We need a reception robot for our restaurants and hotel lobbies: a friendly humanoid that rolls up to guests, turns its head, swings its arms, talks, and shows the menu on a tablet in its chest. It carries nothing. We own the fleet and pay for every repair, so one technician with hex keys should be able to change the battery or a main board in 15 minutes, on the spot, with the robot standing. We'll want about 200 a year. Aim for €3,500 each, built, with the first year's tooling included.

It works on level indoor floors and follows the 50 mm magnetic tape we already lay. It has to cross door sills of 8 mm, do 0.7 m/s, and stop within 200 mm when someone is in its way. Keep it between 1.35 and 1.65 m tall, within 650 mm both ways with the arms down, and under 50 kg, since two people lift it into a van. The tablet is fixed: 8.9 inch, 222 x 172 x 11 mm, VESA 75 on the back, 12 V. Our chargers are 24 V. Reckon on 48 W on average and six hours between charges.

Guests will lean on it and children will pull at it. A shove at the shoulder of a fifth of its weight shouldn't tip it over. A 100 N tug on a hand shouldn't break the arm. An arm that swings into somebody must give way below 15 N at the fingertips, and the moving joints mustn't trap fingers. It also needs an emergency stop that kills all motion but leaves the screen on.

The designer's answer:

**A tall thing on a small foot**

The hard part is the proportion: 1.5 m tall on a base that must stay inside 650 mm. I start from a mass budget of 39 kg, but the steel and the drives bring my estimate to about 45 kg, so I use 438 N for every load. A fifth of that is 88 N, at shoulders 1,232 mm up. To keep the centre of mass low, the battery, the wheel motors and their drivers all sit on or in an 8 mm steel deck, 70 mm off the floor. That puts the centre of mass at an estimated 430 mm.

Two driven wheels on one axle let the robot turn on the spot. They need castors around them. Four castors at 45 degrees on a 430 mm circle would put the sideways tipping line only 215 x cos 45 = 152 mm from the middle. Eight castors, at 35 and 72 degrees ahead of and behind the axle, move it out to 176 mm. The front and rear pairs then straddle the guide tape, with about 110 mm between trailing rollers. A castor can't go further out abeam, because the wheels are there and it needs room to swivel. A plain roller on the axle's line needs no swivel, so one hangs on each side, 4 mm off the floor, 540 mm over both. The tipping limit is then at most 438 x 270 / 1,232 = 96 N. The lean before the roller touches takes some of that back.

**Keeping the tyres on the floor**

With eight castors on a rigid deck, rigid wheels would hang in the air over any hollow. So each gearmotor stands on a bent steel rocker with 12 mm of wheel travel each way. A spring of 29.7 N/mm, squeezed 7 mm, gives 208 N. Through levers of 43 and 115 mm that is 78 N at the tyre, and the drive's own weight brings it to about 108 N.

I put the pivot ahead of the axle and 50 mm up. A forward pull then adds 50/115 = 0.43 of itself to the tyre's load, which helps at a sill, and braking takes as much off. At a friction of 0.5 the two tyres pull 0.5 x 216 / (1 - 0.22) = 138 N forward, but brake with only 89 N. That stops 45 kg from 0.79 m/s in about 155 mm.

A 60 W motor at 3,000 rpm gives 0.19 N m. Through 30:1, less a fifth for losses, that is about 4.6 N m at 100 rpm, so 150 mm wheels run at 0.79 m/s and push with 2 x 4.6 / 0.075 = 123 N. At the peak the motors could give 213 N, but the tyres slip at 138 N. A 50 mm castor roller at an 8 mm sill needs 1.08 times its own load. For the leading pair that starts at 60 N and grows as weight shifts forward. The tyre's 108 N sits 24.5 mm from the step of the 10 mm gearhead shaft: 2.6 N m, or 27 MPa before the keyway.

**A frame inside, a figure outside**

The shells could carry the upper body. But then they couldn't come off with the robot standing, and the technician needs exactly that. So a steel column carries the upper body, and the body shells carry little but themselves.

The column is two 25 x 25 x 2 mm tubes. Under an 88 N shove, the moment 270 mm up, just above their stiffened foot, is 88 x 0.962 = 85 N m. On about 2,450 mm³ that makes 35 MPa, and about 40 across the lowest rivet nut holes. The foot is the awkward place, because the gearmotors lie where the tubes would meet the deck. A 4 mm hat-shaped bridge spans them. On its own, its flat top could see 95 N m on 347 mm³, which is 274 MPa and above the yield of S235. So a 3 mm gusset stands on edge against each tube, straddles the bridge and carries the bending down beside the M8 foot screws. These stand 168 mm apart fore and aft, so each takes about 300 N.

For the skins I compare three processes. Injection tools for shells half a metre high would swallow the price at 200 a year. Hand-laid glass fibre needs little tooling but hours of labour for each robot. Vacuum-formed ABS needs one simple tool per half, so I use it: 4 mm for base and hips, 3 mm for the chest, 2.5 mm for head and arms. It asks for open halves, split at the middle plane, and the body and arm halves lean in by up to 2 degrees from the parting. Laser-cut ABS strips back the seams above the base.

**Arms that give way**

A spur gearmotor would need a brake to hold an arm up. A worm gearmotor of 6 N m holds by itself, but it can't be pushed back, so a slip coupling set to 5 N m follows it. Even if the arm's 1.2 kg sat at half its 511 mm reach, it would ask only 3.0 N m. At the fingertips the coupling slips at 5 / 0.511 = 9.8 N, plus or minus an estimated 3 N from the arm's weight. The potentiometer, limit switches and stops all work on the arm's side, so a slip loses no position.

A sideways tug of 100 N isn't relieved by the coupling. It puts 51 N m into the shoulder: about 300 MPa in the 12 mm shaft of heat-treated 42CrMo4, before its keyseat. The two 6001 bearings, 23 mm apart, see 2.2 kN each against a static rating near 2.4 kN. In the arm, a 10 mm ABS rib joins the four shells. At the elbow it carries the load alone, at about 30 MPa. A backward tug with the arm at its stop isn't relieved either: less the coupling's 5 N m, it puts 46 / 0.031 = 1.5 kN on the 6 mm finger, which bends it at about 1,470 MPa.

**Head and wiring**

A servo straight under the head would leave no way through for the wires. Instead it stands beside the neck and turns a hollow spindle through a 2:1 toothed belt. The belt sees 1.5 N m / 11.5 mm = 130 N at the stall. The leads for camera and ear lamps pass through the 13 mm bore. One loom runs up the column, power on one side and signals on the other. No wire enters an arm.

The motors, gearheads, castors, coupling, servo, sensors and battery are all bought. A 24 V pack of 12 Ah would last 288 Wh / 48 W = 6.0 h when new, with no reserve for ageing. So I take 17.5 Ah: 35 cells of 3.5 Ah, which stand nine by four in a case of 170 x 90 x 70 mm. That makes 420 Wh, or 8.75 h.

**Putting it together, and apart**

Drives and castors go on the deck first, then the column and the lower board. The hips drop over the column, and the upper board and the shoulder unit go on above. The head is finished next. The chest closes under it, and the arms slide onto their keys. The battery and the two halves of the base go on last, so they come off first. Four M4 screws free both the hatch and the base's back. Two M5 screws then free the battery's strap. The lower board sits behind the switch panel, which two more M4 screws hold. Hexagon spacers would do that too, but they need a 7 mm spanner, so the hatch's upper screws go into standoffs pressed into the panel's feet. The boards' own screws have hex sockets, as cross heads would need a screwdriver. The upper board is behind the chest's back, under four more M4.

**Check against the brief**

The model that follows lacks three changes named here, the wider base with its rollers, the depth sensor and the narrower hips, and they hold up its release.

- Size: met, at 1,500 mm tall and, before the base grows, 572 mm wide over the safety edge and about 560 mm long.
- Mass: to be weighed with these three changes. I estimate about 45 kg before them, which leaves them 5 kg.
- Speed: met. The motors' rated speed gives 0.79 m/s, and the controller holds it to 0.7 m/s.
- Stopping in 200 mm: to be tested for what the sonars see, missed for what lies under their beam. From 0.79 m/s, braking alone would take about 155 mm at a friction of 0.5 and leave under 0.06 s for sensors and board to react. That is why the controller holds 0.7 m/s: braking then takes 124 mm, or 138 mm if the three changes bring it to 50 kg, which leaves 0.09 s. On a wet floor it takes longer. Four sonars at knee height guard the way, so something lying under their beam is still hit. The safety edge leads the shell by only 3 mm and is no bumper. It needs a depth sensor that watches the floor ahead. Its place in the wider base, its view past the skirt and whether it can be read within that 0.09 s have to be worked out.
- 8 mm sills: forward, to be tested. Backward, missed: I estimate 3 mm. So the controller never drives backward, where no sonar looks either: it turns the robot round and crosses forward.
- Shove of 88 N: missed. Sideways I estimate that it goes over at 80 to 83 N, with the rollers already at the skirt's rim. Fore and aft it rolls away, but with the wheels held it goes over at about 57 N. The base must grow towards 650 mm, with rollers further out and all round, so that every tipping line between them lies well past 1,232 / 5 = 246 mm from the middle. Their place, weight and effect at sills have to be worked out.
- 100 N tug: to be tested. Bearings and elbow have little in hand. Whether the finger, its posts and the arm's key bear a tug against the stop has to be worked out first.
- Arm below 15 N: to be tested, with the coupling's scatter.
- Fingers: missed where the hands swing past the hips. Less than 10 mm is left there, and ISO 13854 asks for 25. The hips must be drawn in by about 20 mm a side at that height, and how their creases and sunk panels then run has to be worked out. Elsewhere it is to be tested with a probe: the shoulder gap is 2 mm and a disc covers the neck's belt.
- Tape: to be tested. The sensor hangs 25 mm over the floor, and its maker's range for 50 mm tape has to be checked.
- Tablet: met. Its seat is drawn for 222 x 172 x 11 mm and VESA 75, and the 12 V converter gives 60 W for its 12 W.
- 24 V charging: open. The pack's seven cells in series fill at 29.4 V, so we must ask the buyer whether the chargers give that and suit lithium.
- Head, arms and voice: the first two met, with 45 degrees each way and a swing of 110. The speakers face backward, so whether guests in front hear them is to be tested.
- Six hours: met. Once it has lost a fifth, the pack still holds 336 Wh, or 7.0 h at 48 W. Over six hours that leaves 8 W for the depth sensor.
- Emergency stop: met in the circuit. It drops the motor relay, and the tablet is fed ahead of that.
- 15-minute repairs: to be timed. Hex keys alone do for the battery and for both boards.
- €3,500: not costed. Parts, labour and the first year's tooling, shared by 200 robots, must be added up before release. Formed shells, laser-cut steel and bought drives serve it.

There is no holding brake and no drop sensor, so it mustn't be parked on a ramp or work near stairs. The floor sensor must also stop it at an edge.

design.py (build123d, millimetres) builds the pieces and their assembly, and ends with product, the parts list, where each made piece names the folder of its shop programs. Its other words: bodies: what moves as one, the first standing still; joins: how the copies of a body hold; joints: a tree, each at 0 in the pose drawn; stops: copies that meet at the end of a range; couples: gears, screws, belts and cables; rolls: how it runs on the floor; springs: their two ends; cables: drawn only; order: each copy with the way it comes from, and how far; show: about six seconds of the product at work; along: threaded on before the wire is fixed; bends: pressed aside as the other moves; yearly: how many are made in a year; spec: the ratings, loads, sizes and flows of such a product; drives: what moves each axis; tools: tool points with their payload. Part 1 of 4:

FILE: design.py
"""Humanoid reception robot: two driven wheels, two swinging arms and a turning head, in formed shells on a steel frame."""
import functools
import math
from bisect import bisect
from itertools import accumulate

from build123d import *


# ---------------------------------------------------------------- the skin
# The robot faces -y; its left is +x. Every shell is a front and a back half with a seam at y = 0
FRONT, BACK = -1, 1
BODY_WALL, CHEST_WALL, LIMB_WALL, VISOR_WALL = 4, 3, 2.5, 2
BOND = 0.08  # a bond line, and what each half stands back from the parting
DRAFT, DRAFT_RUN = 2, 25  # the halves lean in from the parting
STRIP_T, STRIP_W, SEAM_PLAY = 10, 8, 1  # a strip backs each seam; the backs of chest and head come off, and stand back by the play
SKIRT_Z, KNEE_Z, THIGH_Z, CHEST_Z, WAIST_Z, COLLAR_Z = 26, 532, 520, 1038, 1062, 1313  # the collar ends under the head, so the chest opens with the head on
SHOULDER_Z, ELBOW_Z, EAR_Z, CHIN_Z = 1232, 968, 1393, 1315
SEAM_X, SEAM_GAP, EAR_X, EAR_R = 164, 2, 136, 40
ARM_HANG, ELBOW_BEND, ELBOW_LAP = 5, 12, 10

# z, half width, depth in front, depth behind, fullness (2 an ellipse, 4 nearly square)
BASE_ROWS = [(0, 277, 276, 270, 2), (34, 280, 280, 272, 2), (80, 281, 283, 271, 2), (112, 275, 281, 257, 2), (140, 261, 270, 236, 2), (175, 237, 250, 207, 2.1),
             (215, 211, 216, 171, 2.35), (265, 193, 178, 138, 2.7), (325, 187, 151, 121, 3), (405, 185, 140, 117, 3.1), (480, 178, 133, 113, 3.1),
             (532, 167, 128, 108, 3), (570, 160, 125, 104, 3)]
HIP_ROWS = [(485, 159, 121, 101, 3), (532, 161, 122, 102, 3), (570, 165, 126, 108, 3), (625, 170, 132, 118, 3), (695, 174, 136, 122, 3), (755, 169, 132, 124, 2.9),
            (805, 165, 130, 124, 2.8), (855, 153, 126, 118, 2.7), (895, 130, 120, 111, 2.5), (935, 111, 111, 107, 2.3), (975, 107, 104, 108, 2.3),
            (1030, 108, 101, 109, 2.3), (1090, 108, 101, 109, 2.3)]
CHEST_ROWS = [(1005, 112, 105, 113, 2.3), (1038, 115, 108, 116, 2.3), (1065, 119, 114, 116, 2.45), (1105, 124, 126, 116, 2.75), (1150, 130, 132, 115, 3.3),
              (1200, 132, 123, 112, 3.7), (1250, 132, 112, 107, 3.7), (1280, 128, 103, 97, 3.3), (1295, 116, 90, 85, 2.8), (1305, 98, 78, 76, 2.3),
              (1313, 76, 68, 68, 2), (1326, 63, 62, 62, 2), (1350, 60, 60, 60, 2)]
# z, half span, half depth and fullness of the shoulders that grow out of the chest
SHOULDER_ROWS = [(1005, 70, 70, 2), (1038, 98, 75, 2), (1100, 138, 80, 2), (1148, 164, 80, 2.1), (1190, 198, 76, 2.4), (1235, 212, 74, 2.8), (1272, 202, 67, 2.8),
                 (1290, 184, 57, 2.5), (1299, 160, 46, 2.2), (1304, 122, 40, 2), (1312, 72, 38, 2), (1326, 36, 36, 2), (1350, 34, 34, 2)]
# station, outer x and z, inner x and z, half depth, fullness: the sections fan out from the armpit
UPPER_ARM_ROWS = [(0, 135, 1302, 135, 1149, 62, 2.15), (1, 165, 1298, 165, 1148, 56, 2.15), (2, 195, 1289, 169, 1143, 54, 2.25), (3, 221, 1268, 171, 1136, 51, 2.3),
                  (4, 235, 1236, 172, 1127, 47, 2.4), (5, 233, 1190, 172, 1114, 42, 2.4), (6, 226, 1125, 171, 1086, 36, 2.4), (7, 222, 1045, 170, 1035, 31, 2.4),
                  (8, 221, 968, 170, 968, 28, 2.4), (8.5, 221, 930, 170, 930, 28, 2.4)]
# drop under the elbow, inner x, outer x, half depth, fullness
FOREARM_ROWS = [(-25, 167, 224, 31, 2.4), (0, 166, 225, 33, 2.4), (20, 164, 231, 42, 2.4), (55, 160, 243, 55, 2.3), (100, 158, 251, 66, 2.2), (140, 161, 253, 67, 2.1),
                (180, 168, 251, 59, 2.1), (212, 177, 244, 46, 2), (236, 189, 234, 29, 2), (247, 200, 223, 14, 2), (250, 208, 215, 4, 2)]
# x, height above the ears, depth under them, depth in front, depth behind
HEAD_ROWS = [(-30, 104, 104, 124, 116), (0, 107, 107, 127, 119), (30, 104, 104, 124, 116), (60, 95, 95, 111, 107), (85, 81, 80, 92, 92), (104, 62, 62, 68, 70),
             (113, 50, 50, 53, 54), (124, EAR_R, EAR_R, EAR_R, EAR_R), (160, EAR_R, EAR_R, EAR_R, EAR_R)]
SHIN_GROOVE = [(340, 0, 16), (380, 7, 24), (445, 18, 40), (532, 24, 52), (570, 24, 52)]  # z, depth, half width
THIGH_GROOVE = [(485, 25, 55), (532, 25, 55), (620, 21, 55), (700, 12, 50), (760, 0, 40)]
THIGH_CREASE = (4, 18)  # depth and half width of the crease in which the thighs meet
BACK_GROOVE = 0.35  # share of the grooves' depth behind
SHIN_PANEL = [(100, 168, 27), (145, 152, 27), (210, 120, 9), (285, 103, 5), (385, 97, 5), (480, 95, 5)]  # z, half length and depth of the sunk side panel
HIP_PANEL = [(640, 90), (750, 92), (830, 86), (880, 78), (935, 68), (1000, 68), (1040, 76)]
PANEL_DEPTH, SHIN_PANEL_Z, HIP_PANEL_Z = 5, (140, 476), 658
GROIN = [(-24, 713), (0, 703), (24, 713), (44, 738), (66, 764), (102, 791), (144, 810), (180, 818)]  # x, z of the crease
BELLY = [(-55, 894), (0, 904), (55, 894), (88, 872), (115, 836), (140, 790)]  # x, z of the crease at which the belly starts to swell
GROIN_DEPTH, BELLY_SWELL = 9, 18
BROW_W, BROW_Z, BROW_RISE = 92, 27, 5
TABLET_W, TABLET_H, TABLET_T, TABLET_TILT, PAD_Y, PAD_Z = 222, 172, 11, 13, -127, 1200
BACK_PAD_Y, BACK_PAD_W, BACK_PAD_Z = 112, 180, (1105, 1255)
HATCH_Y, HATCH_W, HATCH_H, HATCH_Z, HATCH_LAP = 112, 200, 190, 390, 16
EYE_X, EYE_Z, EYE_R, BRIDGE_H, BRIDGE_R = 43, 1378, 27, 15, 14
VISOR_W, VISOR_H = 164, 76
NOTCH_W, NOTCH_H, SIDE_NOTCH_X, SIDE_NOTCH_W, SIDE_NOTCH_H = 124, 13, 91, 14, 11  # in the chest's lower edge
FLUTE_TURN, FLUTE_SPREAD, FLUTE_DEPTH, FLUTE_FADE = 39, 10, 2.5, (1065, 1115)  # a flute runs up from each side notch
SONAR_D, SONAR_Z, SONAR_TURNS, SONAR_DIP = 19, 508, (60, 38), 10  # their angled collars make them look level
ANKLE_Z, ANKLE_TURN = 230, 7
MIC_D, MIC_Z = 6, 1073
BUTTON_HOLE, HOSE_HOLE, WRIST_HOLE, HOSE_STATION, HOSE_DROP, WRIST_DROP = 25, 12, 8, 5, 50, 138
VESA = 75  # VESA MIS-D 75, M4
PORT_DROP, PORT_WINDOW = 62, (96, 24)  # the tablet's row of sockets, and the chest's window behind it
PORTS = {"bus": (-36, 12, 8), "camera": (-18, 13, 6), "microphone": (0, 6, 6), "audio": (18, 6, 6), "supply": (36, 9, 9)}  # x, width, height
STOP_Z, STOP_HOLE = 1218, 22.5  # 22 mm push-button hole to IEC 60947-5
SPEAKER_X, SPEAKER_Z, SPEAKER_PITCH, GRILLE_D, GRILLE_PITCH = 33, 1143, 46, 4, 9
COVER_SCREWS = [(x, z) for x in (-79, 79) for z in (1120, 1240)]
HATCH_SCREWS = [(x * (HATCH_W - HATCH_LAP) / 2, HATCH_Z + z * (HATCH_H - HATCH_LAP) / 2) for x in (-1, 1) for z in (-1, 1)]
HEAD_SCREW_X = 128
CLEAR = {2: 2.4, 3: 3.4, 4: 4.5, 5: 5.5, 6: 6.6, 8: 9}
ON_BASE, HANGING = (Align.CENTER, Align.CENTER, Align.MIN), (Align.CENTER, Align.CENTER, Align.MAX)


def along(rows, s):
    """The row at s, on smooth curves that pass through the given rows and never overshoot them."""
    s = min(max(s, rows[0][0]), rows[-1][0])
    k = min(bisect(rows, s, key=lambda row: row[0]) - 1, len(rows) - 2)
    h = rows[k + 1][0] - rows[k][0]
    t, out = (s - rows[k][0]) / h, []
    for i in range(1, len(rows[0])):
        before, here, after = [(rows[j + 1][i] - rows[j][i]) / (rows[j + 1][0] - rows[j][0]) for j in (max(k - 1, 0), k, min(k + 1, len(rows) - 2))]
        p, q = [2 * a * here / (a + here) if a * here > 0 else 0 for a in (before, after)]
        out.append((1 + 2 * t) * (1 - t) ** 2 * rows[k][i] + t * (1 - t) ** 2 * h * p + t * t * (3 - 2 * t) * rows[k + 1][i] + t * t * (t - 1) * h * q)
    return out


def ease(value, start, end):
    """Runs smoothly from 0 at start to 1 at end."""
    t = min(max((value - start) / (end - start), 0), 1)
    return t * t * (3 - 2 * t)


def blend(a, b, size):
    """The larger of two radii, with a fillet where they meet."""
    return max(a, b) + max(size - abs(a - b), 0) ** 2 / (4 * size)


def reach(c, s, half, depth, n):
    return ((abs(c) / half) ** n + (abs(s) / depth) ** n) ** (-1 / n)


def oval(turn, half, depth, n):
    """The point of a half oval at a turn from 0 (the +x edge) to pi."""
    c, s = half * math.cos(turn), depth * math.sin(turn)
    return c * reach(c, s, half, depth, n), s * reach(c, s, half, depth, n)


def legs(rows, groove, z, turn, side):
    """A section through both legs, and how deep the groove between them is there."""
    half, front, back, n = along(rows, z)
    x, d = oval(turn, half, front if side == FRONT else back, n)
    deep, wide = along(groove, z)
    return x, d, deep * ease(abs(x), wide, 0) * (1 if side == FRONT else BACK_GROOVE)


def base_skin(z, turn, side):
    x, d, groove = legs(BASE_ROWS, SHIN_GROOVE, z, turn, side)
    d -= groove
    # sunk side panel
    (length, deep), (low, high) = along(SHIN_PANEL, z), SHIN_PANEL_Z
    edge, fade = length * (1 if side == FRONT else 0.8), 1.3 * deep + 1.5
    x -= math.copysign(deep, x) * ease(d, edge + fade, edge - fade) * ease(z, high + 8, high - 8) * ease(z, low - 7, low + 7) * ease(abs(x), 110, 140)
    if side == BACK:  # flat seat of the hatch
        d += (HATCH_Y - d) * ease(abs(x), HATCH_W / 2 + 40, HATCH_W / 2 + 8) * ease(abs(z - HATCH_Z), HATCH_H / 2 + 42, HATCH_H / 2 + 8)
    return x, side * d, z


def hip_skin(z, turn, side):
    x, d, groove = legs(HIP_ROWS, THIGH_GROOVE, z, turn, side)
    groin, belly = along(GROIN, abs(x))[0], along(BELLY, abs(x))[0]
    crease = THIGH_CREASE[0] * max(1 - abs(x) / THIGH_CREASE[1], 0) * (side == FRONT)
    d -= (groove + crease) * ease(z, groin + 30, groin - 30)
    # groin crease and belly
    lift = -GROIN_DEPTH * max(1 - (math.hypot(z - groin, 8) - 8) / 55, 0) ** 2 * ease(abs(x), 215, 90)
    if side == FRONT:
        lift += BELLY_SWELL * (1 - min(max(1 - blend(belly - z, 0, 6) / 50, 0), 1) ** 2) * ease(z, groin - 10, groin + 110) * ease(abs(x), 150, 50) * ease(d, 10, 80)
    x, d = [v * (1 + lift / math.hypot(x, d)) for v in (x, d)]
    # sunk side panel
    edge = along(HIP_PANEL, z)[0] * (1 if side == FRONT else 0.9)
    x -= math.copysign(PANEL_DEPTH, x) * ease(d, edge + 8, edge - 8) * ease(z, HIP_PANEL_Z - 8, HIP_PANEL_Z + 8) * ease(abs(x), 40, 70) * ease(z, 1030, 990)
    return x, side * d, z


def chest_skin(z, turn, side):
    (half, front, back, n), (span, thick, m) = along(CHEST_ROWS, z), along(SHOULDER_ROWS, z)
    depth = front if side == FRONT else back
    way = math.atan2(depth * math.sin(turn), blend(half, span, 30) * math.cos(turn))
    c, s = math.cos(way), math.sin(way)
    r = blend(reach(c, s, half, depth, n), reach(c, s, span, thick, m), 12)
    if side == FRONT:
        r -= FLUTE_DEPTH * ease(abs(math.degrees(min(turn, math.pi - turn)) - FLUTE_TURN), FLUTE_SPREAD, 0) * ease(z, *FLUTE_FADE[::-1])
    x, d = c * r, s * r
    if side == FRONT:  # sloping seat of the tablet
        seat = -PAD_Y - (z - PAD_Z) * math.tan(math.radians(TABLET_TILT))
        d += (seat - d) * ease(abs(x), TABLET_W / 2 + 22, TABLET_W / 2 - 8) * ease(z, 1050, PAD_Z - 76) * ease(z, 1303, PAD_Z + 74) * ease(d, 30, 80)
    else:  # flat for the stop button and the speakers
        low, high = BACK_PAD_Z
        d += (BACK_PAD_Y - d) * ease(abs(x), BACK_PAD_W / 2 + 32, BACK_PAD_W / 2 + 4) * ease(z, low - 45, low - 4) * ease(z, high + 35, high + 4) * ease(d, 30, 80)
    return x, side * d, z


def upper_arm_skin(station, turn, side):
    x_out, z_out, x_in, z_in, depth, n = along(UPPER_ARM_ROWS, station)
    u, d = oval(turn, 1, depth, n)
    d *= 1 + 0.18 * u * ease(station, 6, 2)  # the shoulder is fuller than the armpit
    return (x_out + x_in + u * (x_out - x_in)) / 2, side * d, (z_out + z_in + u * (z_out - z_in)) / 2


def forearm_skin(drop, turn, side):
    inner, outer, depth, n = along(FOREARM_ROWS, drop)
    x, d = oval(turn, (outer - inner) / 2, depth, n)
    return (outer + inner) / 2 + x, side * d, -drop


def head_skin(x, turn, side):
    top, under, front, back = along(HEAD_ROWS, abs(x))
    z, d = (top - under + math.cos(turn) * (top + under)) / 2, math.sin(turn) * (front if side == FRONT else back)
    if side == FRONT:  # raised forelock, which ends in the brow
        brow = BROW_Z + 18 * (2 * x / BROW_W) ** 2
        lift = BROW_RISE * ease(abs(x), BROW_W / 2 + 10, BROW_W / 2 - 6) * ease(z, brow - 5, brow + 6) * ease(z, 95, 45)
        z, d = [v * (1 + lift / math.hypot(z, d)) for v in (z, d)]
    return x, side * d, z + EAR_Z


# For each skin: where its loft starts and ends, past the trim line, and how close its sections lie.
LOFTS = {base_skin: (4, 555, 7), hip_skin: (497, 1085, 7), chest_skin: (1015, 1346, 6), head_skin: (-156, 156, 5), upper_arm_skin: (0.3, 8.4, 6), forearm_skin: (-20, 250, 5)}


def section_points(skin, s, turns, side):
    """Points of one section, with the draft of the forming tool."""
    leans = []
    for edge in (0, math.pi):
        run = Vector(skin(s + 0.01, edge, side)) - Vector(skin(s - 0.01, edge, side))
        out = Vector(run.Z, 0, -run.X).normalized()
        leans.append(tuple(out * math.copysign(1, out.dot(Vector(skin(s, edge, side)) - Vector(skin(s, math.pi - edge, side))))))
    points = []
    for turn in turns:
        p = skin(s, turn, side)
        lean = math.tan(math.radians(DRAFT)) * DRAFT_RUN * (1 - math.exp(-abs(p[1]) / DRAFT_RUN)) * math.cos(turn) ** 2 * (skin is not head_skin)
        points.append([v - lean * o for v, o in zip(p, leans[turn > math.pi / 2])])
    return points


def inward(a, b, c, d, sense):
    """The unit normal of the skin between its neighbours a, b across and c, d along."""
    u, v = [q - p for p, q in zip(a, b)], [q - p for p, q in zip(c, d)]
    n = [u[i - 2] * v[i - 1] - u[i - 1] * v[i - 2] for i in range(3)]
    return [sense * w / math.hypot(*n) for w in n]


def sense_of(skin, side):
    """The sign that turns a skin's normals inward: the body's sections rise, those of head and arms run the other way."""
    return -side if skin in (base_skin, hip_skin, chest_skin) else side


@functools.cache
def net(skin, side):
    """A half skin as rows of points with their inward normals, evenly spaced over its surface."""
    start, end, step = LOFTS[skin]
    fine = [start + (end - start) * k / 400 for k in range(401)]
    run = [0, *accumulate(max(math.dist(skin(a, t, side), skin(b, t, side)) for t in (0, 0.8, math.pi / 2, math.pi)) for a, b in zip(fine, fine[1:]))]
    count, table = round(run[-1] / step), list(zip(run, fine))
    levels = [along(table, run[-1] * k / count)[0] for k in range(count + 1)]
    girth = max(sum(math.dist(skin(s, k * math.pi / 20, side), skin(s, (k + 1) * math.pi / 20, side)) for k in range(20)) for s in levels)
    last = 2 * round(girth / step / 2)
    grid = [section_points(skin, s, [k * math.pi / last for k in range(last + 1)], side) for s in levels]
    return [[(p, inward(row[max(k - 1, 0)], row[min(k + 1, last)], grid[max(i - 1, 0)][k], grid[min(i + 1, count)][k], sense_of(skin, side))) for k, p in enumerate(row)]
            for i, row in enumerate(grid)]


def spot(skin, s, degrees, side):
    """A plane that touches the skin, its z pointing out."""
    turn, e = math.radians(degrees), (LOFTS[skin][1] - LOFTS[skin][0]) / 500
    a, p, b = section_points(skin, s, [turn - 0.01, turn, turn + 0.01], side) if degrees else [skin(s, t, side) for t in (-0.01, 0, 0.01)]
    return Plane(tuple(p), x_dir=None if degrees else (0, 1, 0), z_dir=tuple(inward(a, b, skin(s - e, turn, side), skin(s + e, turn, side), -sense_of(skin, side))))


def under(rows, depth, tip=None, rim=0):
    """The rows moved depth under the skin. Their ends lie at y = rim, and the first and the last row stay flat."""
    moved = [[(p[0] + n[0] * depth, p[1] + n[1] * depth if 0 < k < len(row) - 1 else rim, p[2] + n[2] * depth) for k, (p, n) in enumerate(row)] for row in rows]
    for i in (0, -1):
        a, b = Vector(rows[i][0][0]), Vector(rows[i][-1][0])
        across = Vector(b.Z - a.Z, 0, a.X - b.X).normalized()
        if (b - a).length < 10:  # a closed tip sinks with the wall
            a += Vector(0, 0, depth if tip is None else tip)
        moved[i] = [tuple(Vector(p) - across * across.dot(Vector(p) - a)) for p in moved[i]]
    return moved


def spline(points):
    return Edge.make_spline(points, parameters=list(range(len(points))))


def half_shell(skin, side, outer, inner):
    """The wall between two depths under the skin, up to its parting."""
    pairs = zip(*[under(net(skin, side), depth, rim=side * BOND) for depth in (outer, inner)])
    return Solid.make_loft([Wire([Edge.make_line(b[0], a[0]), spline(a), Edge.make_line(a[-1], b[-1]), spline(b[::-1])]) for a, b in pairs])


def half_body(skin, side, depth, plinth=7):
    """All that lies deeper than depth under the skin, on a drafted plinth that reaches past the parting plane."""
    sections = []
    rows, feet = under(net(skin, side), depth), under(net(skin, side), depth - plinth / 10, depth)
    for row, foot in zip(rows, feet):
        a, b = [(x, -side * plinth, z) for x, _, z in (foot[-1], foot[0])]
        sections.append(Wire([Edge.make_line(a, b), Edge.make_line(b, row[0]), spline(row), Edge.make_line(row[-1], a)]))
    return Solid.make_loft(sections)


def trim(x=(-400, 400), y=(-400, 400), z=(-400, 1600)):
    """Trims the piece to these limits."""
    block(x, y, z, Mode.INTERSECT)


def block(x, y, z, mode=Mode.ADD):
    """A box between these limits."""
    with Locations((min(x), min(y), min(z))):
        Box(abs(x[1] - x[0]), abs(y[1] - y[0]), abs(z[1] - z[0]), align=Align.MIN, mode=mode)


def pierce(holes, depth=12):
    """Drills through a shell: each hole is a plane on the skin and a diameter."""
    add([Solid.make_cylinder(d / 2, depth + 6, plane.offset(-depth)) for plane, d in holes], mode=Mode.SUBTRACT)


def dipped(plane, degrees):
    """The plane tipped down about its level line."""
    across = Vector(0, 0, 1).cross(plane.z_dir).normalized()
    return Plane(plane.origin, x_dir=across, z_dir=plane.z_dir.rotate(Axis((0, 0, 0), across), degrees))


def facing_back(x, y, z):
    return Plane((x, y, z), x_dir=(-1, 0, 0), z_dir=(0, 1, 0))


PAD = Plane((0, PAD_Y, PAD_Z), x_dir=(1, 0, 0), z_dir=(0, -math.cos(math.radians(TABLET_TILT)), math.sin(math.radians(TABLET_TILT))))
VESA_HOLES = [(x * VESA / 2, y * VESA / 2) for x in (-1, 1) for y in (-1, 1)]
SONARS = [dipped(spot(base_skin, SONAR_Z, turn, FRONT), SONAR_DIP) for half in SONAR_TURNS for turn in (half, 180 - half)]
ANKLES = [spot(base_skin, ANKLE_Z, turn, FRONT) for turn in (ANKLE_TURN, 180 - ANKLE_TURN)]
MIC = spot(chest_skin, MIC_Z, 90, FRONT)
BUTTON = Plane((UPPER_ARM_ROWS[4][1], 0, SHOULDER_Z), x_dir=(0, 1, 0), z_dir=(1, 0, 0))
HOSE_TOP, HOSE_END, WRIST = spot(upper_arm_skin, HOSE_STATION, 0, FRONT), spot(forearm_skin, HOSE_DROP, 0, FRONT), spot(forearm_skin, WRIST_DROP, 0, FRONT)
HEAD_SCREWS = [facing_back(x, EAR_R, EAR_Z) for x in (-HEAD_SCREW_X, HEAD_SCREW_X)]
SPEAKER_SCREWS = [(x * SPEAKER_PITCH / 2, z * SPEAKER_PITCH / 2) for x in (-1, 1) for z in (-1, 1)]
GRILLE = [(0, 0), *[(ring * GRILLE_PITCH * math.cos(k * math.pi / (3 * ring)), ring * GRILLE_PITCH * math.sin(k * math.pi / (3 * ring))) for ring in (1, 2) for k in range(6 * ring)]]

BASE_FRONT_HOLES = [(plane, SONAR_D) for plane in SONARS] + [(plane, 8) for plane in ANKLES]
BASE_BACK_HOLES = [(facing_back(x, HATCH_Y, z), CLEAR[4]) for x, z in HATCH_SCREWS]
CHEST_FRONT_HOLES = [(PAD.shift_origin(PAD.from_local_coords(at)), CLEAR[4]) for at in VESA_HOLES] + [(MIC, MIC_D)]
CHEST_BACK_HOLES = ([(facing_back(0, BACK_PAD_Y, STOP_Z), STOP_HOLE)] + [(facing_back(x, BACK_PAD_Y, z), CLEAR[4]) for x, z in COVER_SCREWS]
                    + [(facing_back(centre + x, BACK_PAD_Y, SPEAKER_Z + z), d) for centre in (-SPEAKER_X, SPEAKER_X)
                       for pattern, d in ((SPEAKER_SCREWS, CLEAR[3]), (GRILLE, GRILLE_D)) for x, z in pattern])
HEAD_BACK_HOLES = [(plane, CLEAR[3]) for plane in HEAD_SCREWS]
UPPER_ARM_HOLES = [(BUTTON, BUTTON_HOLE), (HOSE_TOP, HOSE_HOLE)]
FOREARM_HOLES = [(HOSE_END, HOSE_HOLE), (WRIST, WRIST_HOLE)]


def make_base_front():
    with BuildPart() as shell:
        add(half_shell(base_skin, FRONT, 0, BODY_WALL))
        trim(z=(SKIRT_Z, KNEE_Z))
        pierce(BASE_FRONT_HOLES)
    return shell.part


def hatch_opening():
    with BuildSketch() as opening:
        with Locations((0, HATCH_Z)):
            RectangleRounded(HATCH_W - 2 * HATCH_LAP, HATCH_H - 2 * HATCH_LAP, 12)
    return opening.sketch


def make_base_back():
    with BuildPart() as shell:
        add(half_shell(base_skin, BACK, 0, BODY_WALL))
        trim(z=(SKIRT_Z, KNEE_Z))
        extrude(Plane.XZ * hatch_opening(), -200, mode=Mode.SUBTRACT)
        pierce(BASE_BACK_HOLES)
    return shell.part


def make_hips(side):
    with BuildPart() as shell:
        add(half_shell(hip_skin, side, 0, BODY_WALL))
        trim(z=(THIGH_Z, WAIST_Z))
    return shell.part


def make_hips_front():
    return make_hips(FRONT)


def make_hips_back():
    return make_hips(BACK)


def chest_notch():
    with BuildSketch() as notch:
        with Locations((0, CHEST_Z)):
            Rectangle(NOTCH_W, 2 * NOTCH_H)
        fillet(notch.vertices(), NOTCH_H - 3)
    return notch.sketch


def side_notch(way):
    with BuildSketch() as notch:
        with Locations((way * SIDE_NOTCH_X, CHEST_Z)):
            SlotOverall(2 * SIDE_NOTCH_H, SIDE_NOTCH_W, rotation=90)
    return notch.sketch


def port_window():
    with BuildSketch() as window:
        with Locations((0, PAD.from_local_coords((0, -PORT_DROP)).Z)):
            RectangleRounded(*PORT_WINDOW, 6)
    return window.sketch


def make_chest_front():
    with BuildPart() as shell:
        add(half_shell(chest_skin, FRONT, 0, CHEST_WALL))
        trim(x=(-SEAM_X, SEAM_X), z=(CHEST_Z, COLLAR_Z))
        for opening in (chest_notch(), side_notch(1), side_notch(-1), port_window()):
            extrude(Plane.XZ * opening, 200, mode=Mode.SUBTRACT)
        pierce(CHEST_FRONT_HOLES)
    return shell.part


def make_chest_back():
    with BuildPart() as shell:
        add(half_shell(chest_skin, BACK, 0, CHEST_WALL))
        trim(x=(-SEAM_X, SEAM_X), y=(SEAM_PLAY, 400), z=(CHEST_Z, COLLAR_Z))
        pierce(CHEST_BACK_HOLES)
    return shell.part


def eye_window():
    """Two lobes and the bridge between them."""
    with BuildSketch() as window:
        with Locations((-EYE_X, EYE_Z), (EYE_X, EYE_Z)):
            SlotCenterToCenter(4, 2 * EYE_R)
        with Locations((0, EYE_Z)):
            Rectangle(2 * EYE_X, BRIDGE_H)
        fillet([v for v in window.vertices() if abs(v.X) < EYE_X / 2], BRIDGE_R)
    return window.sketch


def make_head_front():
    with BuildPart() as shell:
        add(half_shell(head_skin, FRONT, 0, LIMB_WALL))
        trim(x=(-EAR_X, EAR_X), z=(CHIN_Z, 1600))
        extrude(Plane.XZ * eye_window(), 200, mode=Mode.SUBTRACT)
    return shell.part


def make_head_back():
    with BuildPart() as shell:
        add(half_shell(head_skin, BACK, 0, LIMB_WALL))
        trim(x=(-EAR_X, EAR_X), y=(SEAM_PLAY, 400), z=(CHIN_Z, 1600))
        pierce(HEAD_BACK_HOLES)
    return shell.part


def make_visor():
    """Smoked pane, bonded behind the eye window."""
    with BuildPart() as pane:
        add(half_shell(head_skin, FRONT, LIMB_WALL + BOND, LIMB_WALL + BOND + VISOR_WALL))
        trim(x=(-VISOR_W / 2, VISOR_W / 2), z=(EYE_Z - VISOR_H / 2, EYE_Z + VISOR_H / 2))
    return pane.part


def make_upper_arm(side):
    """A half of the left upper arm. Turned about z, its front is the right arm's back."""
    with BuildPart() as shell:
        add(half_shell(upper_arm_skin, side, 0, LIMB_WALL))
        trim(x=(SEAM_X + SEAM_GAP, 400), z=(ELBOW_Z - ELBOW_LAP, 1600))
        pierce(UPPER_ARM_HOLES)
    return shell.part


def make_upper_arm_a():
    return make_upper_arm(FRONT)


def make_upper_arm_b():
    return make_upper_arm(BACK)


def make_forearm(side):
    """A half of the left forearm and hand, hanging from z = 0."""
    with BuildPart() as shell:
        add(half_body(forearm_skin, side, 0))
        add(half_body(forearm_skin, side, LIMB_WALL, 9), mode=Mode.SUBTRACT)
        trim(y=(side * BOND, side * 100), z=(-300, 0))
        pierce(FOREARM_HOLES)
    return shell.part


def make_forearm_a():
    return make_forearm(FRONT)


def make_forearm_b():
    return make_forearm(BACK)


def crossing(points, axis, value):
    """Where a run of points crosses a plane: its two other coordinates."""
    return along(sorted((p[axis], *[v for i, v in enumerate(p) if i != axis]) for p in points), value)


def ring_outline(skin, depth, levels, stride=2):
    """The largest flat outline that stays depth under the skin at these heights."""
    with BuildSketch() as outline:
        with BuildLine():
            halves = []
            for side in (FRONT, BACK):
                columns = list(zip(*under(net(skin, side), depth)))
                halves.append([tuple(min((crossing(column, 2, z) for z in levels), key=lambda p: math.hypot(*p))) for column in columns[:-2:stride] + columns[-1:]])
            for half in halves:
                Spline([halves[0][0], *half[1:-1], halves[0][-1]])
        make_face()
    return outline.sketch


def depths_at(skin, depth, x):
    """(z, half depth) of the room under a front skin, in the plane at x."""
    rows = [row for row in under(net(skin, FRONT), depth) if row[-1][0] < x < row[0][0]]
    return sorted((z, -y) for y, z in (crossing(row, 0, x) for row in rows))


def arm_hole(skin, depth, faces):
    """The largest flat outline that stays depth under the skin in these planes across x: about the shoulder's axis, x up."""
    rows, runs = under(net(skin, FRONT), depth), []
    for x in faces:
        cuts = [Vector(a) + (Vector(b) - Vector(a)) * ((x - a[0]) / (b[0] - a[0])) for line in [*rows, *zip(*rows)] for a, b in zip(line, line[1:]) if (a[0] < x) != (b[0] < x)]
        runs.append(sorted({round(math.degrees(math.atan2(abs(p.Y), p.Z - SHOULDER_Z)), 1): math.hypot(p.Y, p.Z - SHOULDER_Z) for p in cuts}.items()))
    with BuildSketch() as outline:
        with BuildLine():
            Spline([polar(min(along(run, abs(turn))[0] for run in runs), turn) for turn in range(-180, 180, 6)], periodic=True)
        make_face()
    return outline.sketch


def seam_strip(skin, wall, edge, within):
    """Backs a length of a seam: it is bonded into one half, and the other half closes over it. edge: 1 or -1 for the start or the end of the sections; within tells which (x, z) it covers."""
    line = [Vector(crossing(row[::edge][:5], 1, -STRIP_T / 2)) for row in under(net(skin, FRONT), wall + 2 * BOND)]
    inside = edge * sense_of(skin, FRONT) * STRIP_W
    pairs = [(p, p + (b - a).normalized().rotate(Axis.Z, 90) * inside) for a, p, b in zip(line, line[3:], line[6:]) if within(p.X, p.Y)]
    with BuildPart() as strip:
        with BuildSketch(Plane.XZ):
            with BuildLine():
                Spline([p for p, _ in pairs]), Spline([q for _, q in pairs[:-2:2] + pairs[-1:]]), Line(pairs[0]), Line(pairs[-1])
            make_face()
        extrude(amount=STRIP_T / 2, both=True)
    return strip.part


# ---------------------------------------------------------------- the inside
# chassis
PLATE_Z, PLATE_T, PLATE_R = 70, 8, 258
DECK_Z = PLATE_Z + PLATE_T
AXLE_Z, WHEEL_X, WHEEL_W, WHEEL_WEB = 75, 162, 40, (167, 173)
# Four pairs of castors, as far out as they can swivel inside the skirt. The front and the rear pair straddle the guide tape, with 110 clear between their rollers.
CASTOR_R, CASTOR_TURNS = 215, (-72, -35, 35, 72)
CASTOR_HOLES, CASTOR_PLATE, CASTOR_T, CASTOR_TRAIL, ROLLER_D = 46, 60, 3, 20, 50
# Anti-tip rollers stand abeam, at the skirt's rim and just off the floor. They are in line with the axle, so they needn't swivel.
TIP_X, TIP_GAP, TIP_D, TIP_W, TIP_HUB_L, TIP_HUB_PROUD = 250, 4, 50, 18, 14, 2
TIP_Z, TIP_BRACKET_W, TIP_EDGE, TIP_SCREW_X, TIP_PITCH = TIP_GAP + TIP_D / 2, 42, 12, 226, 22
TIP_BOLT_HOLE = 8.4  # for M8, to ISO 273 fine; it is coated with the bracket
GEAR_X, GEAR_Z, GEAR_SIZE, GEAR_PCD, GEAR_PILOT = 152, 90, 80, 94, 34  # 80 mm gearhead: four M5 on a 94 circle, 10 mm keyed shaft
GEAR_SHAFT, GEAR_SHAFT_END, HUB_X, HUB_L, HUB_PCD = 10, 184, 157.5, 27, 42
KEYS = {10: (3, 1.8, 1.4), 12: (4, 2.5, 1.8)}  # to DIN 6885, by the shaft: width, depth in the shaft, depth in the hub
BEARING_FIT, END_FLOAT = 0.01, 0.2  # inner rings are pressed onto k5 shafts; outer rings slide in H7 bores, between shoulders that leave this float
DOWEL_D, DOWEL_HOLE, DOWEL_SLIP = 6, 5.97, 6.03  # hardened m6 dowels are pressed into undersize reamed holes, and slip into oversize ones
DOWEL_SLOT = 8  # each pivot block's second dowel stands in a slot this long, which points at the first: it aims the block, whatever their distance
CLINCH_HOLE, STANDOFF_HOLE, RIVET_NUT_HOLE, LOOM_CLIP_HOLE = {3: 4.2, 4: 5.4}, 4.2, 6, 5
UPPER_T, FRAME_T, STIFF_T, SHEET_T, THIN_T, RING_T = 5, 4, 3, 2, 1.5, 8
# The rocker's pivot lies ahead of the axle and 50 up: a tyre's forward pull adds 0.43 of itself to that tyre's load, and braking takes as much off.
# So the tyres grip hardest when they push the castors up a sill, and slip when a stop would pitch the robot. It takes a 1:12 ramp, or a 10 mm sill going forward.
PIVOT_Y, PIVOT_Z, PIVOT_D, WHEEL_TRAVEL = -115, 50, 10, 12
ROCKER_X, ROCKER_W, ROCKER_Z, ROCKER_TOP, ROCKER_ARM, ROCKER_EAR, ROCKER_FACE = 76, 48, 21, 49, (-106, -70), 12, (88, 86)
ROCKER_TRAVEL = round(math.degrees(math.asin(WHEEL_TRAVEL / -PIVOT_Y)), 1)
BLOCK_W, BLOCK_H, BLOCK_L, BLOCK_PITCH, BLOCK_DOWEL_L, BLOCK_DOWEL_DEPTH, BUSH_D, BUSH_FLANGE = 50, 35, 37.2, (22, 34), 20, 13, 12, 1
BLOCK_X, BLOCK_Z, PIN_L = ROCKER_X + ROCKER_W / 2, PLATE_Z - BLOCK_H, 50
BUSH_BORE = PIVOT_D + 0.04  # the bushes' bores are sized last, in line, after pressing; the h8 pin runs in them and slides into its block
SPRING_Y, SEAT_T, SEAT_NOSE, SEAT_STEM, SEAT_SLOT, SEAT_WASHER, SEAT_WASHER_T = -72, 3, 21, 10, (19, 13), 22, 2
SEAT_Z = ROCKER_Z + FRAME_T
# The seat's nose meets the deck's underside at the top of the travel, and its washer the deck's top at the bottom, each with its rear edge.
NOSE_Z, DROOP_Z = [round(PIVOT_Z + (z - PIVOT_Z - (SPRING_Y + d / 2 - PIVOT_Y) * math.sin(math.radians(turn))) / math.cos(math.radians(turn)), 1)
                   for z, d, turn in ((PLATE_Z, SEAT_NOSE, ROCKER_TRAVEL), (DECK_Z, SEAT_WASHER, -ROCKER_TRAVEL))]
SPRING_Z = SEAT_Z + SEAT_T
# 208 N: each tyre carries 108 N, a quarter of the weight, and 58 N at full droop. At 4.1 N a mm at each tyre, the springs alone hold the robot upright in roll.
SPRING_WIRE, SPRING_D, SPRING_COILS, SPRING_FREE, SPRING_L = 4, 30, 5, 49, PLATE_Z - SPRING_Z
BATTERY, BATTERY_Y, STRAP_W, STRAP_X, PAD_T, PAD_SQUEEZE, TRAY_LIP = (170, 90, 70), 153, 30, 99, 8, 2.5, 20
DRIVER, DRIVER_X, DRIVER_Y, DRIVER_PITCH = (96, 60, 28), 63, -170, 86
TAPE_Y, TAPE_Z, TAPE_PITCH, TAPE_SCREW_Y = -130, 38, 60, -112
RIB_BORE, RIB_SLOT, STUD_H, STUD_WASHER, STUD_SPOTS = 464, 9, 9, 1.2, [(182, 166), (70, 236)]
RIB_TONGUE, LOCK_SPOT, EDGING_LIP = 40, (245, 26), {FRONT: 6, BACK: 2}
# The safety edge's lead is clipped up the inside of the base, ahead of the left tyre. Its notch in the rib passes its JST XH plug, 7.3 x 5.7.
EDGE_LEAD_TURN, EDGE_LEAD_D, EDGE_LEAD_NOTCH, LEAD_CLIP_Z, LEAD_CLIP, LEAD_CLIP_EYE = 25, 3, (12, 9), (56, 100, 185, 255, 350, 450), 12, 3.5
SEAM_KEY_Z, SEAM_KEY_X, SEAM_KEY_Y = 396, 160, (-40, 24)
DECK_HOLE_Y, BUSH_HOLE = TAPE_Y - 12, 20
# column
BRIDGE_W, BRIDGE_LEG, BRIDGE_FOOT, BRIDGE_Z, FOOT_X, FOOT_Y = 130, 62, 100, 150, 44, 84
BRIDGE_WINDOW_W, BRIDGE_WINDOW_R, BEND_LAND, WELD_LAND = 96, 8, 12, 7.5  # the windows leave these lands beside the bends and round the tubes
TUBE, TUBE_WALL, TUBE_R, TUBE_X, TUBE_Y, TOP_Z = 25, 2, 3, 45, 35, 1264
TUBE_BACK, RUNG_Z = TUBE_Y + TUBE / 2, (230, 560, 800)
# y, z of a gusset's corners: toes and knees each side of the bridge's middle, neck and tip each side of the tube's
GUSSET_TOE, GUSSET_KNEES, GUSSET_NECK, GUSSET_TIP = (95, 88), ((-75, 160), (80, 160)), (15, 205), (3, 270)
GUSSET_KNEE_R, GUSSET_NECK_R, GUSSET_SEAT_R, GUSSET_EDGE_R, GUSSET_PLAY = 15, 80, 6, 2, 0.3  # the play lies beside each leg of the bridge
WAIST_PLATE, WAIST_PLATE_Y, WAIST_WINDOW, WAIST_WINDOW_Y = (168, 120, 32), 12, (46, 44, 8), 39
WAIST_PLATE_Z, WAIST_SCREWS, LOOM_HOLES = 1035, [(-76, 20), (76, 20), (-40, -37), (40, -37)], [(-16, -2), (16, -2)]
KNEE_PLATE_Z, KNEE_RING_Z, KNEE_PIN_X, KNEE_PIN_D, KNEE_PIN_L, KNEE_SETTING = 592, 600, 115, 12, 28, 1
TRAY_W, TRAY_Z, TRAY_SCREW_Z, STANDOFF_H = 176, (278, 502), (290, 490), 8
MAIN_BOARD, MAIN_BOARD_Z, UPPER_BOARD, UPPER_BOARD_Z, BOARD_INSET, BOARD_T = (140, 90), 430, (120, 72), 1158, 5, 1.6
RELAY_AT, FUSE_AT, CONVERTER_AT, FUSE_PITCH, CONVERTER_PITCH, RELAY_TAB = (-68, 335), (-26, 338), (45, 335), 50, 66, 22
CHEST_TRAY_W, CHEST_TRAY_Z, CHEST_TRAY_SCREW_Z, CHEST_HOLE_Z, AMP_Z, AMP_PITCH = 140, (1106, 1252), (1114, 1240), 1214, 1150, 46
CRADLE_SCREW_Z, DOUBLER = (1072, 1124), (132, 60)
HATCH_T, SWITCH_AT, SWITCH_D, SOCKET_AT, SOCKET_D = 3, (-45, 440), 20, (45, 440), 16
PANEL_Y, PANEL_FACE_Y, PANEL_W, PANEL_Z, HATCH_SEAT_Y = 96, HATCH_Y - 0.5, 152, (415, 465, 485), HATCH_Y - BODY_WALL
PANEL_STEP, PANEL_STANDOFF_D, HATCH_SPACER_L = 14, 7.2, HATCH_SEAT_Y - PANEL_Y  # the panel's own screws stand a step outside the hatch's
HATCH_POST_L = PANEL_Y - TUBE_BACK - SHEET_T
# shoulders; the heights of turned pieces run along the robot's x
YOKE_Z, YOKE_X, YOKE_W, YOKE_LOW = TOP_Z + UPPER_T, 75, 80, 1190
YOKE_TOP, YOKE_SCREWS, STOP_POSTS, STOP_POST_L = YOKE_Z + UPPER_T, [(-18, 38), (18, 38)], [(-36, 17), (36, 17)], 40
WORM_X, WORM_L, WORM_HOLES = YOKE_X - UPPER_T, 34, [(z, y) for z in (10, -30) for y in (-14, 14)]
COUPLING_X, COUPLING_D, COUPLING_L, COUPLING_HUB, CLAMP_R, CLAMP_SEAT = 78, 38, 38, 12, 11.5, 7
POST_L, POST_R, POST_TURNS, BUFFER_L = 55, 31, (77.5, 282.5, 180), 10  # the first two, in rubber sleeves, stop the finger 5 degrees past the range
HOUSING_X, HOUSING_L, HOUSING_FLANGE, COVER_R = YOKE_X + POST_L, 31, 5, 18
SHOULDER_BEARING, NECK_BEARING, LOWER_BEARING = (12, 17.1, 28, 8), (20, 23.8, 32, 7), (17, 19.9, 26, 5)  # 6001, 6804 and 6803: bore, inner ring, outside, width
SHAFT_X, SHAFT_END, ARM_KEY_X, ARM_KEY_L, FLAT_DEPTH = COUPLING_X + COUPLING_L - COUPLING_HUB, 202.5, 182, 32, 1
FINGER_X, FINGER_L, FINGER_TIP = HOUSING_X - 5.5, 60, 24
COVER_X, ROTOR_L, POT_FOOT, POT_PLUG_R, ARM_COVER_BORE = HOUSING_X + HOUSING_L, 12, 2, 28, 70
BONE_X, BONE_T, BONE_CROOK_R, BOSS_D, BOSS_END, BUTTON_RING, BUTTON_RING_X = 186, 10, 6, 21, 203, (18.5, 1.5), 199.5
ARM_HUB_X, ARM_PCD = COVER_X + ROTOR_L, 38  # arm flange: 50 across, four M5 on a 38 circle
ARM_RANGE = (-95, 15)  # from level in front to a little behind the hip
SHAFT_TURN = -sum(ARM_RANGE) / 2  # finger and key stand upright at mid travel
SWITCH_TURN, SWITCH_R, SWITCH_PITCH = 69.5, 34.5, 9.5  # the switches trip 2 degrees past the range
# neck and head
NECK_RANGE, NECK_L, NECK_FLANGE, NECK_SCREW_R, NECK_TURNS = 45, 36, 6, 26.5, (30, 150, 270)
NECK_TOP = YOKE_TOP + NECK_FLANGE
SPINDLE_Z, SPINDLE_BORE, PULLEY_Z, PULLEY_L, STOP_PIN_Z, HEAD_Z, HEAD_PCD = 1239, 13, 1286.5, 18.5, 1310, 1352, 36
PULLEY_SCREW_Z, PULLEY_FLAT, NECK_COVER = PULLEY_L - 3.5, (6, 0.8), (144, 48)
# 3GT pulleys of 48 and 24 teeth in a 219 mm belt, which is good for 180 N and sees 130 when the servo stalls or is turned back; drawn without teeth
BIG_PULLEY, SMALL_PULLEY, BELT_T, BELT_W, SERVO_Y = 45.1, 22.2, 1.2, 9, -54.3
SERVO_X, SERVO_SCREWS = (-10, 30), [(x, y) for x in (-14, 34) for y in (-5, 5)]
CUP_X, CUP_FLOOR, CUP_BORE, EAR_PITCH, EAR_SPACER, EAR_BOARD_D, WIRE_HOLE = 106, 4, 61.5, 28, 6, 58, 8
CAMERA_Y, CAMERA_PITCH = -92, 22
RELAY, FUSE_HOLDER, CONVERTER, AMPLIFIER, SOCKET_H = (28, 35, 26), (48, FUSE_PITCH + 10, 22), (CONVERTER_PITCH + 10, 56, 24), (AMP_PITCH + 10, 36, 12), 4

# Side-entry sockets on the boards, seen from behind the robot: the edge that each faces (degrees from the board's x), and how far along that edge
CHASSIS_PLUGS = {"left driver": (180, 24), "relay": (180, 6), "sonar 3": (180, -9), "sonar 1": (180, -25), "right driver": (0, -24), "converter": (0, -6), "sonar 4": (0, 9),
                 "sonar 2": (0, 25), "edge": (90, 48), "supply": (90, 30), "tape": (90, 4), "stop": (90, -10), "link": (90, -23), "charger": (90, -40)}
UPPER_PLUGS = {"left limits": (270, -42), "left motor": (270, -29), "supply": (270, -16), "tablet": (270, -1), "link": (270, 14), "right motor": (270, 29), "right limits": (270, 42),
               "left pot": (90, 40), "left ear": (90, 26), "servo": (90, 0), "right ear": (90, -26), "right pot": (90, -40)}
EAR_PADS = (0, 17)


def polar(radius, degrees):
    return radius * math.cos(math.radians(degrees)), radius * math.sin(math.radians(degrees))


def stepped(*steps, edge=0.5, bore=False):
    """The (r, z) contour of steps (diameter, the z where it ends), from z = 0, with lead-in chamfers on its outside corners."""
    way, points, start = 1 if bore else -1, [], 0
    for k, (d, end) in enumerate(steps):
        first, last = [not 0 <= j < len(steps) or way * (steps[j][0] - d) > 2.5 * edge for j in (k - 1, k + 1)]
        points += [(d / 2 + way * edge, start), (d / 2, start + edge)] if first else [(d / 2, start + edge * (abs(steps[k - 1][0] - d) < 0.1))]
        points += [(d / 2, end - edge), (d / 2 + way * edge, end)] if last else [(d / 2, end)]
        start = end
    return points


def blind(d, depth, length, edge=0.4):
    """The inner contour of a socket in the end at z = 0."""
    return [(d / 2 + edge, 0), (d / 2, edge), (d / 2, depth), (0, depth), (0, length)]


def turned(outer, inner=None):
    """Revolves an outer contour, less an inner one, about z."""
    with BuildSketch(Plane.XZ) as section:
        Polygon(*dict.fromkeys([*outer, *(inner or [(0, outer[0][1]), (0, outer[-1][1])])[::-1]]), align=None)
    revolve(section.sketch, Axis.Z)


def bent(plane, points, thickness, start, end):
    """A strip bent through the corners of its middle line, with an inside radius of one thickness, from start to end across."""
    with BuildSketch(plane.offset(start)) as section:
        with BuildLine():
            FilletPolyline(points, radius=1.5 * thickness)
        trace(line_width=thickness)
    extrude(section.sketch, end - start, dir=plane.z_dir)


def holes(plane, points, d, depth):
    """Holes from a plane, against its z."""
    with Locations(plane), Locations(*points):
        Cylinder(d / 2, depth, align=HANGING, mode=Mode.SUBTRACT)


def rod(d, z0, z1, at=(0, 0), mode=Mode.ADD):
    with Locations((*at, min(z0, z1))):
        Cylinder(d / 2, abs(z1 - z0), align=ON_BASE, mode=mode)


def grid(width, height, centre=(0, 0)):
    return [(centre[0] + x * width / 2, centre[1] + y * height / 2) for x in (-1, 1) for y in (-1, 1)]


def both(points):
    """The points and their mirror images across x = 0."""
    return [(side * x, y) for side in (1, -1) for x, y in points]


def board_holes(size, centre=(0, 0)):
    return grid(size[0] - 2 * BOARD_INSET, size[1] - 2 * BOARD_INSET, centre)


def rear(y):
    """An upright plane whose z points back; its x is the robot's -x and its y the robot's z."""
    return facing_back(0, y, 0)


def lead_way(z, lift=0):
    """A plane inside the base's wall, on the way of the safety edge's lead: its y runs up the wall, and its z points out."""
    return dipped(spot(base_skin, z, EDGE_LEAD_TURN, FRONT), 0).offset(-BODY_WALL - lift)


CASTORS = both([polar(CASTOR_R, turn) for turn in CASTOR_TURNS])
CASTOR_SCREWS = [at for centre in CASTORS for at in grid(CASTOR_HOLES, CASTOR_HOLES, centre)]
SPRINGS, KNEE_PINS = both([(BLOCK_X, SPRING_Y)]), both([(KNEE_PIN_X, TUBE_Y)])
BLOCKS, BLOCK_TAPS, BLOCK_SEATS = both([(BLOCK_X, PIVOT_Y)]), grid(*BLOCK_PITCH)[::3], grid(*BLOCK_PITCH)[1:3]  # screws on one diagonal, dowels on the other
BLOCK_SCREWS, BLOCK_DOWELS = [[(x + u, y + v) for x, y in BLOCKS for u, v in corners] for corners in (BLOCK_TAPS, BLOCK_SEATS)]
DOWEL_ROUNDS, DOWEL_SLOTS, DOWEL_SLOT_TURN = BLOCK_DOWELS[::2], BLOCK_DOWELS[1::2], -math.degrees(math.atan2(*BLOCK_PITCH[::-1]))
TIP_SCREWS = both([(TIP_SCREW_X, y * TIP_PITCH / 2) for y in (-1, 1)])
DRIVER_SCREWS = both([(DRIVER_X + x * DRIVER_PITCH / 2, DRIVER_Y) for x in (-1, 1)])
FOOT_SCREWS, STRAP_SCREWS, TAPE_SCREWS = grid(2 * FOOT_X, 2 * FOOT_Y), both([(STRAP_X, BATTERY_Y)]), both([(TAPE_PITCH / 2, TAPE_SCREW_Y)])
STUDS, LOCK_SCREWS = [at for x, y in STUD_SPOTS for at in grid(2 * x, 2 * y)], both([LOCK_SPOT])
UPPER_HATCH_SCREWS, LOWER_HATCH_SCREWS = HATCH_SCREWS[1::2], HATCH_SCREWS[::2]
PANEL_SCREWS = [(x + math.copysign(PANEL_STEP, x), z) for x, z in UPPER_HATCH_SCREWS]
HATCH_POST_SPOTS = LOWER_HATCH_SCREWS + PANEL_SCREWS
GEAR_SCREWS = [(GEAR_Z - AXLE_Z + up, across) for up, across in [polar(GEAR_PCD / 2, 45 + 90 * k) for k in range(4)]]  # up and across from the axle
HUB_SCREWS, ARM_SCREWS, HEAD_BRACKET_SCREWS = [[polar(pcd / 2, 45 + 90 * k) for k in range(4)] for pcd in (HUB_PCD, ARM_PCD, HEAD_PCD)]
POSTS, COVER_HOLES = [polar(POST_R, turn) for turn in POST_TURNS], [polar(COVER_R, 120 * k) for k in range(3)]
LIMITS = [Rot(0, 0, 180 + way * SWITCH_TURN) * Pos(SWITCH_R, 0, 0) for way in (-1, 1)]
LIMIT_SCREWS = [tuple((limit * Pos(0, y * SWITCH_PITCH / 2)).position)[:2] for limit in LIMITS for y in (-1, 1)]
NECK_SCREWS = [polar(NECK_SCREW_R, turn) for turn in NECK_TURNS]
TRAY_SCREWS, CHEST_TRAY_SCREWS = both([(TUBE_X, z) for z in TRAY_SCREW_Z]), both([(TUBE_X, z) for z in CHEST_TRAY_SCREW_Z])
MODULE_SCREWS = [(RELAY_AT[0], RELAY_AT[1] + RELAY_TAB), *[(FUSE_AT[0], FUSE_AT[1] + z * FUSE_PITCH / 2) for z in (-1, 1)],
                 *[(CONVERTER_AT[0] + x * CONVERTER_PITCH / 2, CONVERTER_AT[1]) for x in (-1, 1)]]
AMP_SCREWS, EAR_SCREWS = both([(AMP_PITCH / 2, AMP_Z)]), [(x * EAR_PITCH / 2, 0) for x in (-1, 1)]


# ---------------------------------------------------------------- chassis
def make_chassis_plate():
    with BuildPart() as plate:
        with BuildSketch(Plane.XY.offset(PLATE_Z)):
            Circle(PLATE_R)
            with BuildSketch(mode=Mode.PRIVATE) as window:  # for a gearmotor and its wheel
                with Locations((94, 0)):
                    Rectangle(152, 104)
                with Locations((WHEEL_X + WHEEL_W / 2 + 2, 0)):
                    Rectangle(WHEEL_W + 12, 2 * AXLE_Z + 14)
                fillet(window.vertices(), 6)
            with PolarLocations(0, 2):
                add(window.sketch, mode=Mode.SUBTRACT)
            with Locations(*SPRINGS):
                SlotOverall(*SEAT_SLOT, rotation=90, mode=Mode.SUBTRACT)
            with Locations(*DOWEL_SLOTS):
                SlotOverall(DOWEL_SLOT, DOWEL_SLIP, rotation=DOWEL_SLOT_TURN, mode=Mode.SUBTRACT)
        extrude(amount=PLATE_T)
        for points, d in ((CASTOR_SCREWS + TIP_SCREWS, 6), (STRAP_SCREWS + STUDS + LOCK_SCREWS, 5), (DRIVER_SCREWS + TAPE_SCREWS, 4),  # tapped
                          (DOWEL_ROUNDS, DOWEL_SLIP),  # reamed
                          (FOOT_SCREWS, CLEAR[8]), (BLOCK_SCREWS, CLEAR[6]), ([(0, DECK_HOLE_Y)], BUSH_HOLE)):
            holes(Plane.XY.offset(DECK_Z), points, d, PLATE_T)
    return plate.part


def make_rocker_left():
    """A channel under the deck, from the pivot pin back to the gearhead, which stands on its tall flange."""
    t, (nose, waist), half = FRAME_T, ROCKER_ARM, ROCKER_FACE[0] / 2
    floor, top, outer = ROCKER_Z + t / 2, ROCKER_TOP, ROCKER_X + ROCKER_W
    with BuildPart() as rocker:
        with BuildSketch(Plane.XY.offset(ROCKER_Z)) as web:
            Polygon((ROCKER_X + 2 * t, nose), (outer - 2 * t, nose), (outer - 2 * t, waist + 8), (GEAR_X - t, -half - 8), (GEAR_X - t, half), (ROCKER_X + 2 * t, half), align=None)
            fillet([v for v in web.vertices() if waist < v.Y < -half], 4)
        extrude(amount=t)
        for x, way, start, end in ((ROCKER_X + t / 2, 1, nose, half), (outer - t / 2, -1, nose, waist), (GEAR_X + t / 2, -1, -half, half)):
            bent(Plane.XZ, [(x + way * 3 * t, floor), (x, floor), (x, top)], t, -end, -start)
        for x in (ROCKER_X, outer - t):
            with BuildSketch(Plane.YZ.offset(x)) as ear:
                tip, low, high = PIVOT_Y - ROCKER_EAR, ROCKER_Z + 2 * t, PIVOT_Z + ROCKER_EAR
                Polygon((tip, low), (waist, low), (waist, top), (PIVOT_Y + ROCKER_EAR, high), (tip, high), align=None)
                fillet([v for v in ear.vertices() if v.X < waist - 1], ROCKER_EAR - 2)
            extrude(amount=t)
        with BuildSketch(Plane.YZ.offset(GEAR_X)) as face:
            with Locations((0, GEAR_Z)):
                Rectangle(*ROCKER_FACE)
            fillet(face.vertices().group_by(Axis.Y)[-1], 8)
        extrude(amount=t)
        outside = Plane.YZ.offset(GEAR_X + t)
        holes(outside, [(0, AXLE_Z)], GEAR_PILOT + 0.3, t)
        holes(outside, [(across, AXLE_Z + up) for up, across in GEAR_SCREWS], CLEAR[5], t)
        holes(Plane.YZ.offset(outer), [(PIVOT_Y, PIVOT_Z)], BUSH_D, ROCKER_W)
        holes(Plane.XY.offset(SEAT_Z), SPRINGS[:1], CLEAR[6], t)
    return rocker.part


def make_rocker_right():
    return mirror(make_rocker_left(), Plane.YZ)


def make_pivot_block():
    """Hangs under the deck from its top face, where two dowels aim it; its bore runs along x."""
    with BuildPart() as part:
        Box(BLOCK_L, BLOCK_W, BLOCK_H, align=ON_BASE)
        for way in (-1, 1):
            with Locations(Plane((way * BLOCK_L / 2, 0, PIVOT_Z - BLOCK_Z), z_dir=(way, 0, 0))):
                CounterSinkHole(PIVOT_D / 2, PIVOT_D / 2 + 0.5, BLOCK_L, 90)
        holes(Plane.XY.offset(BLOCK_H), BLOCK_TAPS, 6, 15)
        with Locations(*[(x, y, BLOCK_H) for x, y in BLOCK_SEATS]):
            CounterSinkHole(DOWEL_HOLE / 2, DOWEL_D / 2 + 0.5, BLOCK_DOWEL_DEPTH, 90)
            Hole(DOWEL_D / 2 - 0.1, BLOCK_DOWEL_DEPTH + 0.5)
            with Locations((0, 0, -BLOCK_DOWEL_DEPTH - 0.5)):  # the drill's point
                Cone(0, DOWEL_D / 2 - 0.1, 0.3 * DOWEL_D, align=HANGING, mode=Mode.SUBTRACT)
        holes(Plane.YX, [(0, 0)], 5, PIVOT_Z - BLOCK_Z)
    return part.part


def make_tip_bracket():
    """An angle under the deck's rim, outside the drive wheel; the anti-tip roller is bolted to its outer face."""
    t, half = FRAME_T, TIP_BRACKET_W / 2
    with BuildPart() as bracket:
        bent(Plane.XZ, [(TIP_SCREW_X - TIP_EDGE, PLATE_Z - t / 2), (TIP_X - t / 2, PLATE_Z - t / 2), (TIP_X - t / 2, TIP_Z - TIP_EDGE)], t, -half, half)
        fillet(bracket.edges().filter_by(Axis.X).group_by(Axis.Z)[0], TIP_EDGE)
        holes(Plane.XY.offset(PLATE_Z), TIP_SCREWS[:2], CLEAR[6], t)
        holes(Plane.YZ.offset(TIP_X), [(0, TIP_Z)], TIP_BOLT_HOLE, t)
    return bracket.part


WHEEL_HUB = stepped((20, WHEEL_WEB[0] - HUB_X - 6), (56, WHEEL_WEB[0] - HUB_X), (23.95, HUB_L)), stepped((GEAR_SHAFT, HUB_L), bore=True)
SEAT_L = DROOP_Z - SEAT_Z
SPRING_SEAT = stepped((SPRING_D, SEAT_T), (SEAT_NOSE, NOSE_Z - SEAT_Z), (SEAT_STEM, SEAT_L), edge=0.3)


def keyway(bore, length):
    width, _, depth = KEYS[bore]
    block((0, bore / 2 + depth), (-width / 2, width / 2), (0, length), Mode.SUBTRACT)


def make_wheel_hub():
    with BuildPart() as hub:
        turned(*WHEEL_HUB)
        keyway(GEAR_SHAFT, HUB_L)
        holes(Plane.XY.offset(HUB_L), HUB_SCREWS, 5, HUB_L)
    return hub.part


def make_spring_seat():
    """Stands on the rocker and guides the spring. Its nose ends the wheel's rise under the deck, and the washer on its stem the drop."""
    with BuildPart() as seat:
        turned(SPRING_SEAT)
        holes(Plane.YX, [(0, 0)], 6, 14)
        holes(Plane.XY.offset(SEAT_L), [(0, 0)], 5, 12)
    return seat.part


def make_rocker_spring():
    return make_sleeve(SPRING_D - 2 * SPRING_WIRE, SPRING_D, SPRING_L)


def make_battery_tray():
    t, half = THIN_T, BATTERY[1] / 2 + 0.5 + THIN_T / 2
    with BuildPart() as tray:
        bent(Plane.YZ, [(-half, TRAY_LIP), (-half, t / 2), (half, t / 2), (half, TRAY_LIP)], t, -BATTERY[0] / 2, BATTERY[0] / 2)
        with BuildSketch():
            RectangleRounded(2 * STRAP_X + 16, STRAP_W, 4)
        extrude(amount=t)
        holes(Plane.XY.offset(t), both([(STRAP_X, 0)]), CLEAR[5], t)
    return tray.part


def make_battery_pad():
    with BuildPart() as pad:
        with BuildSketch():
            RectangleRounded(BATTERY[0] - 6, BATTERY[1] - 8, 5)
            RectangleRounded(BATTERY[0] - 30, BATTERY[1] - 28, 5, mode=Mode.SUBTRACT)
        extrude(amount=PAD_T)
    return pad.part


BATTERY_Z = DECK_Z + THIN_T + PAD_T - PAD_SQUEEZE  # the strap squeezes the foam
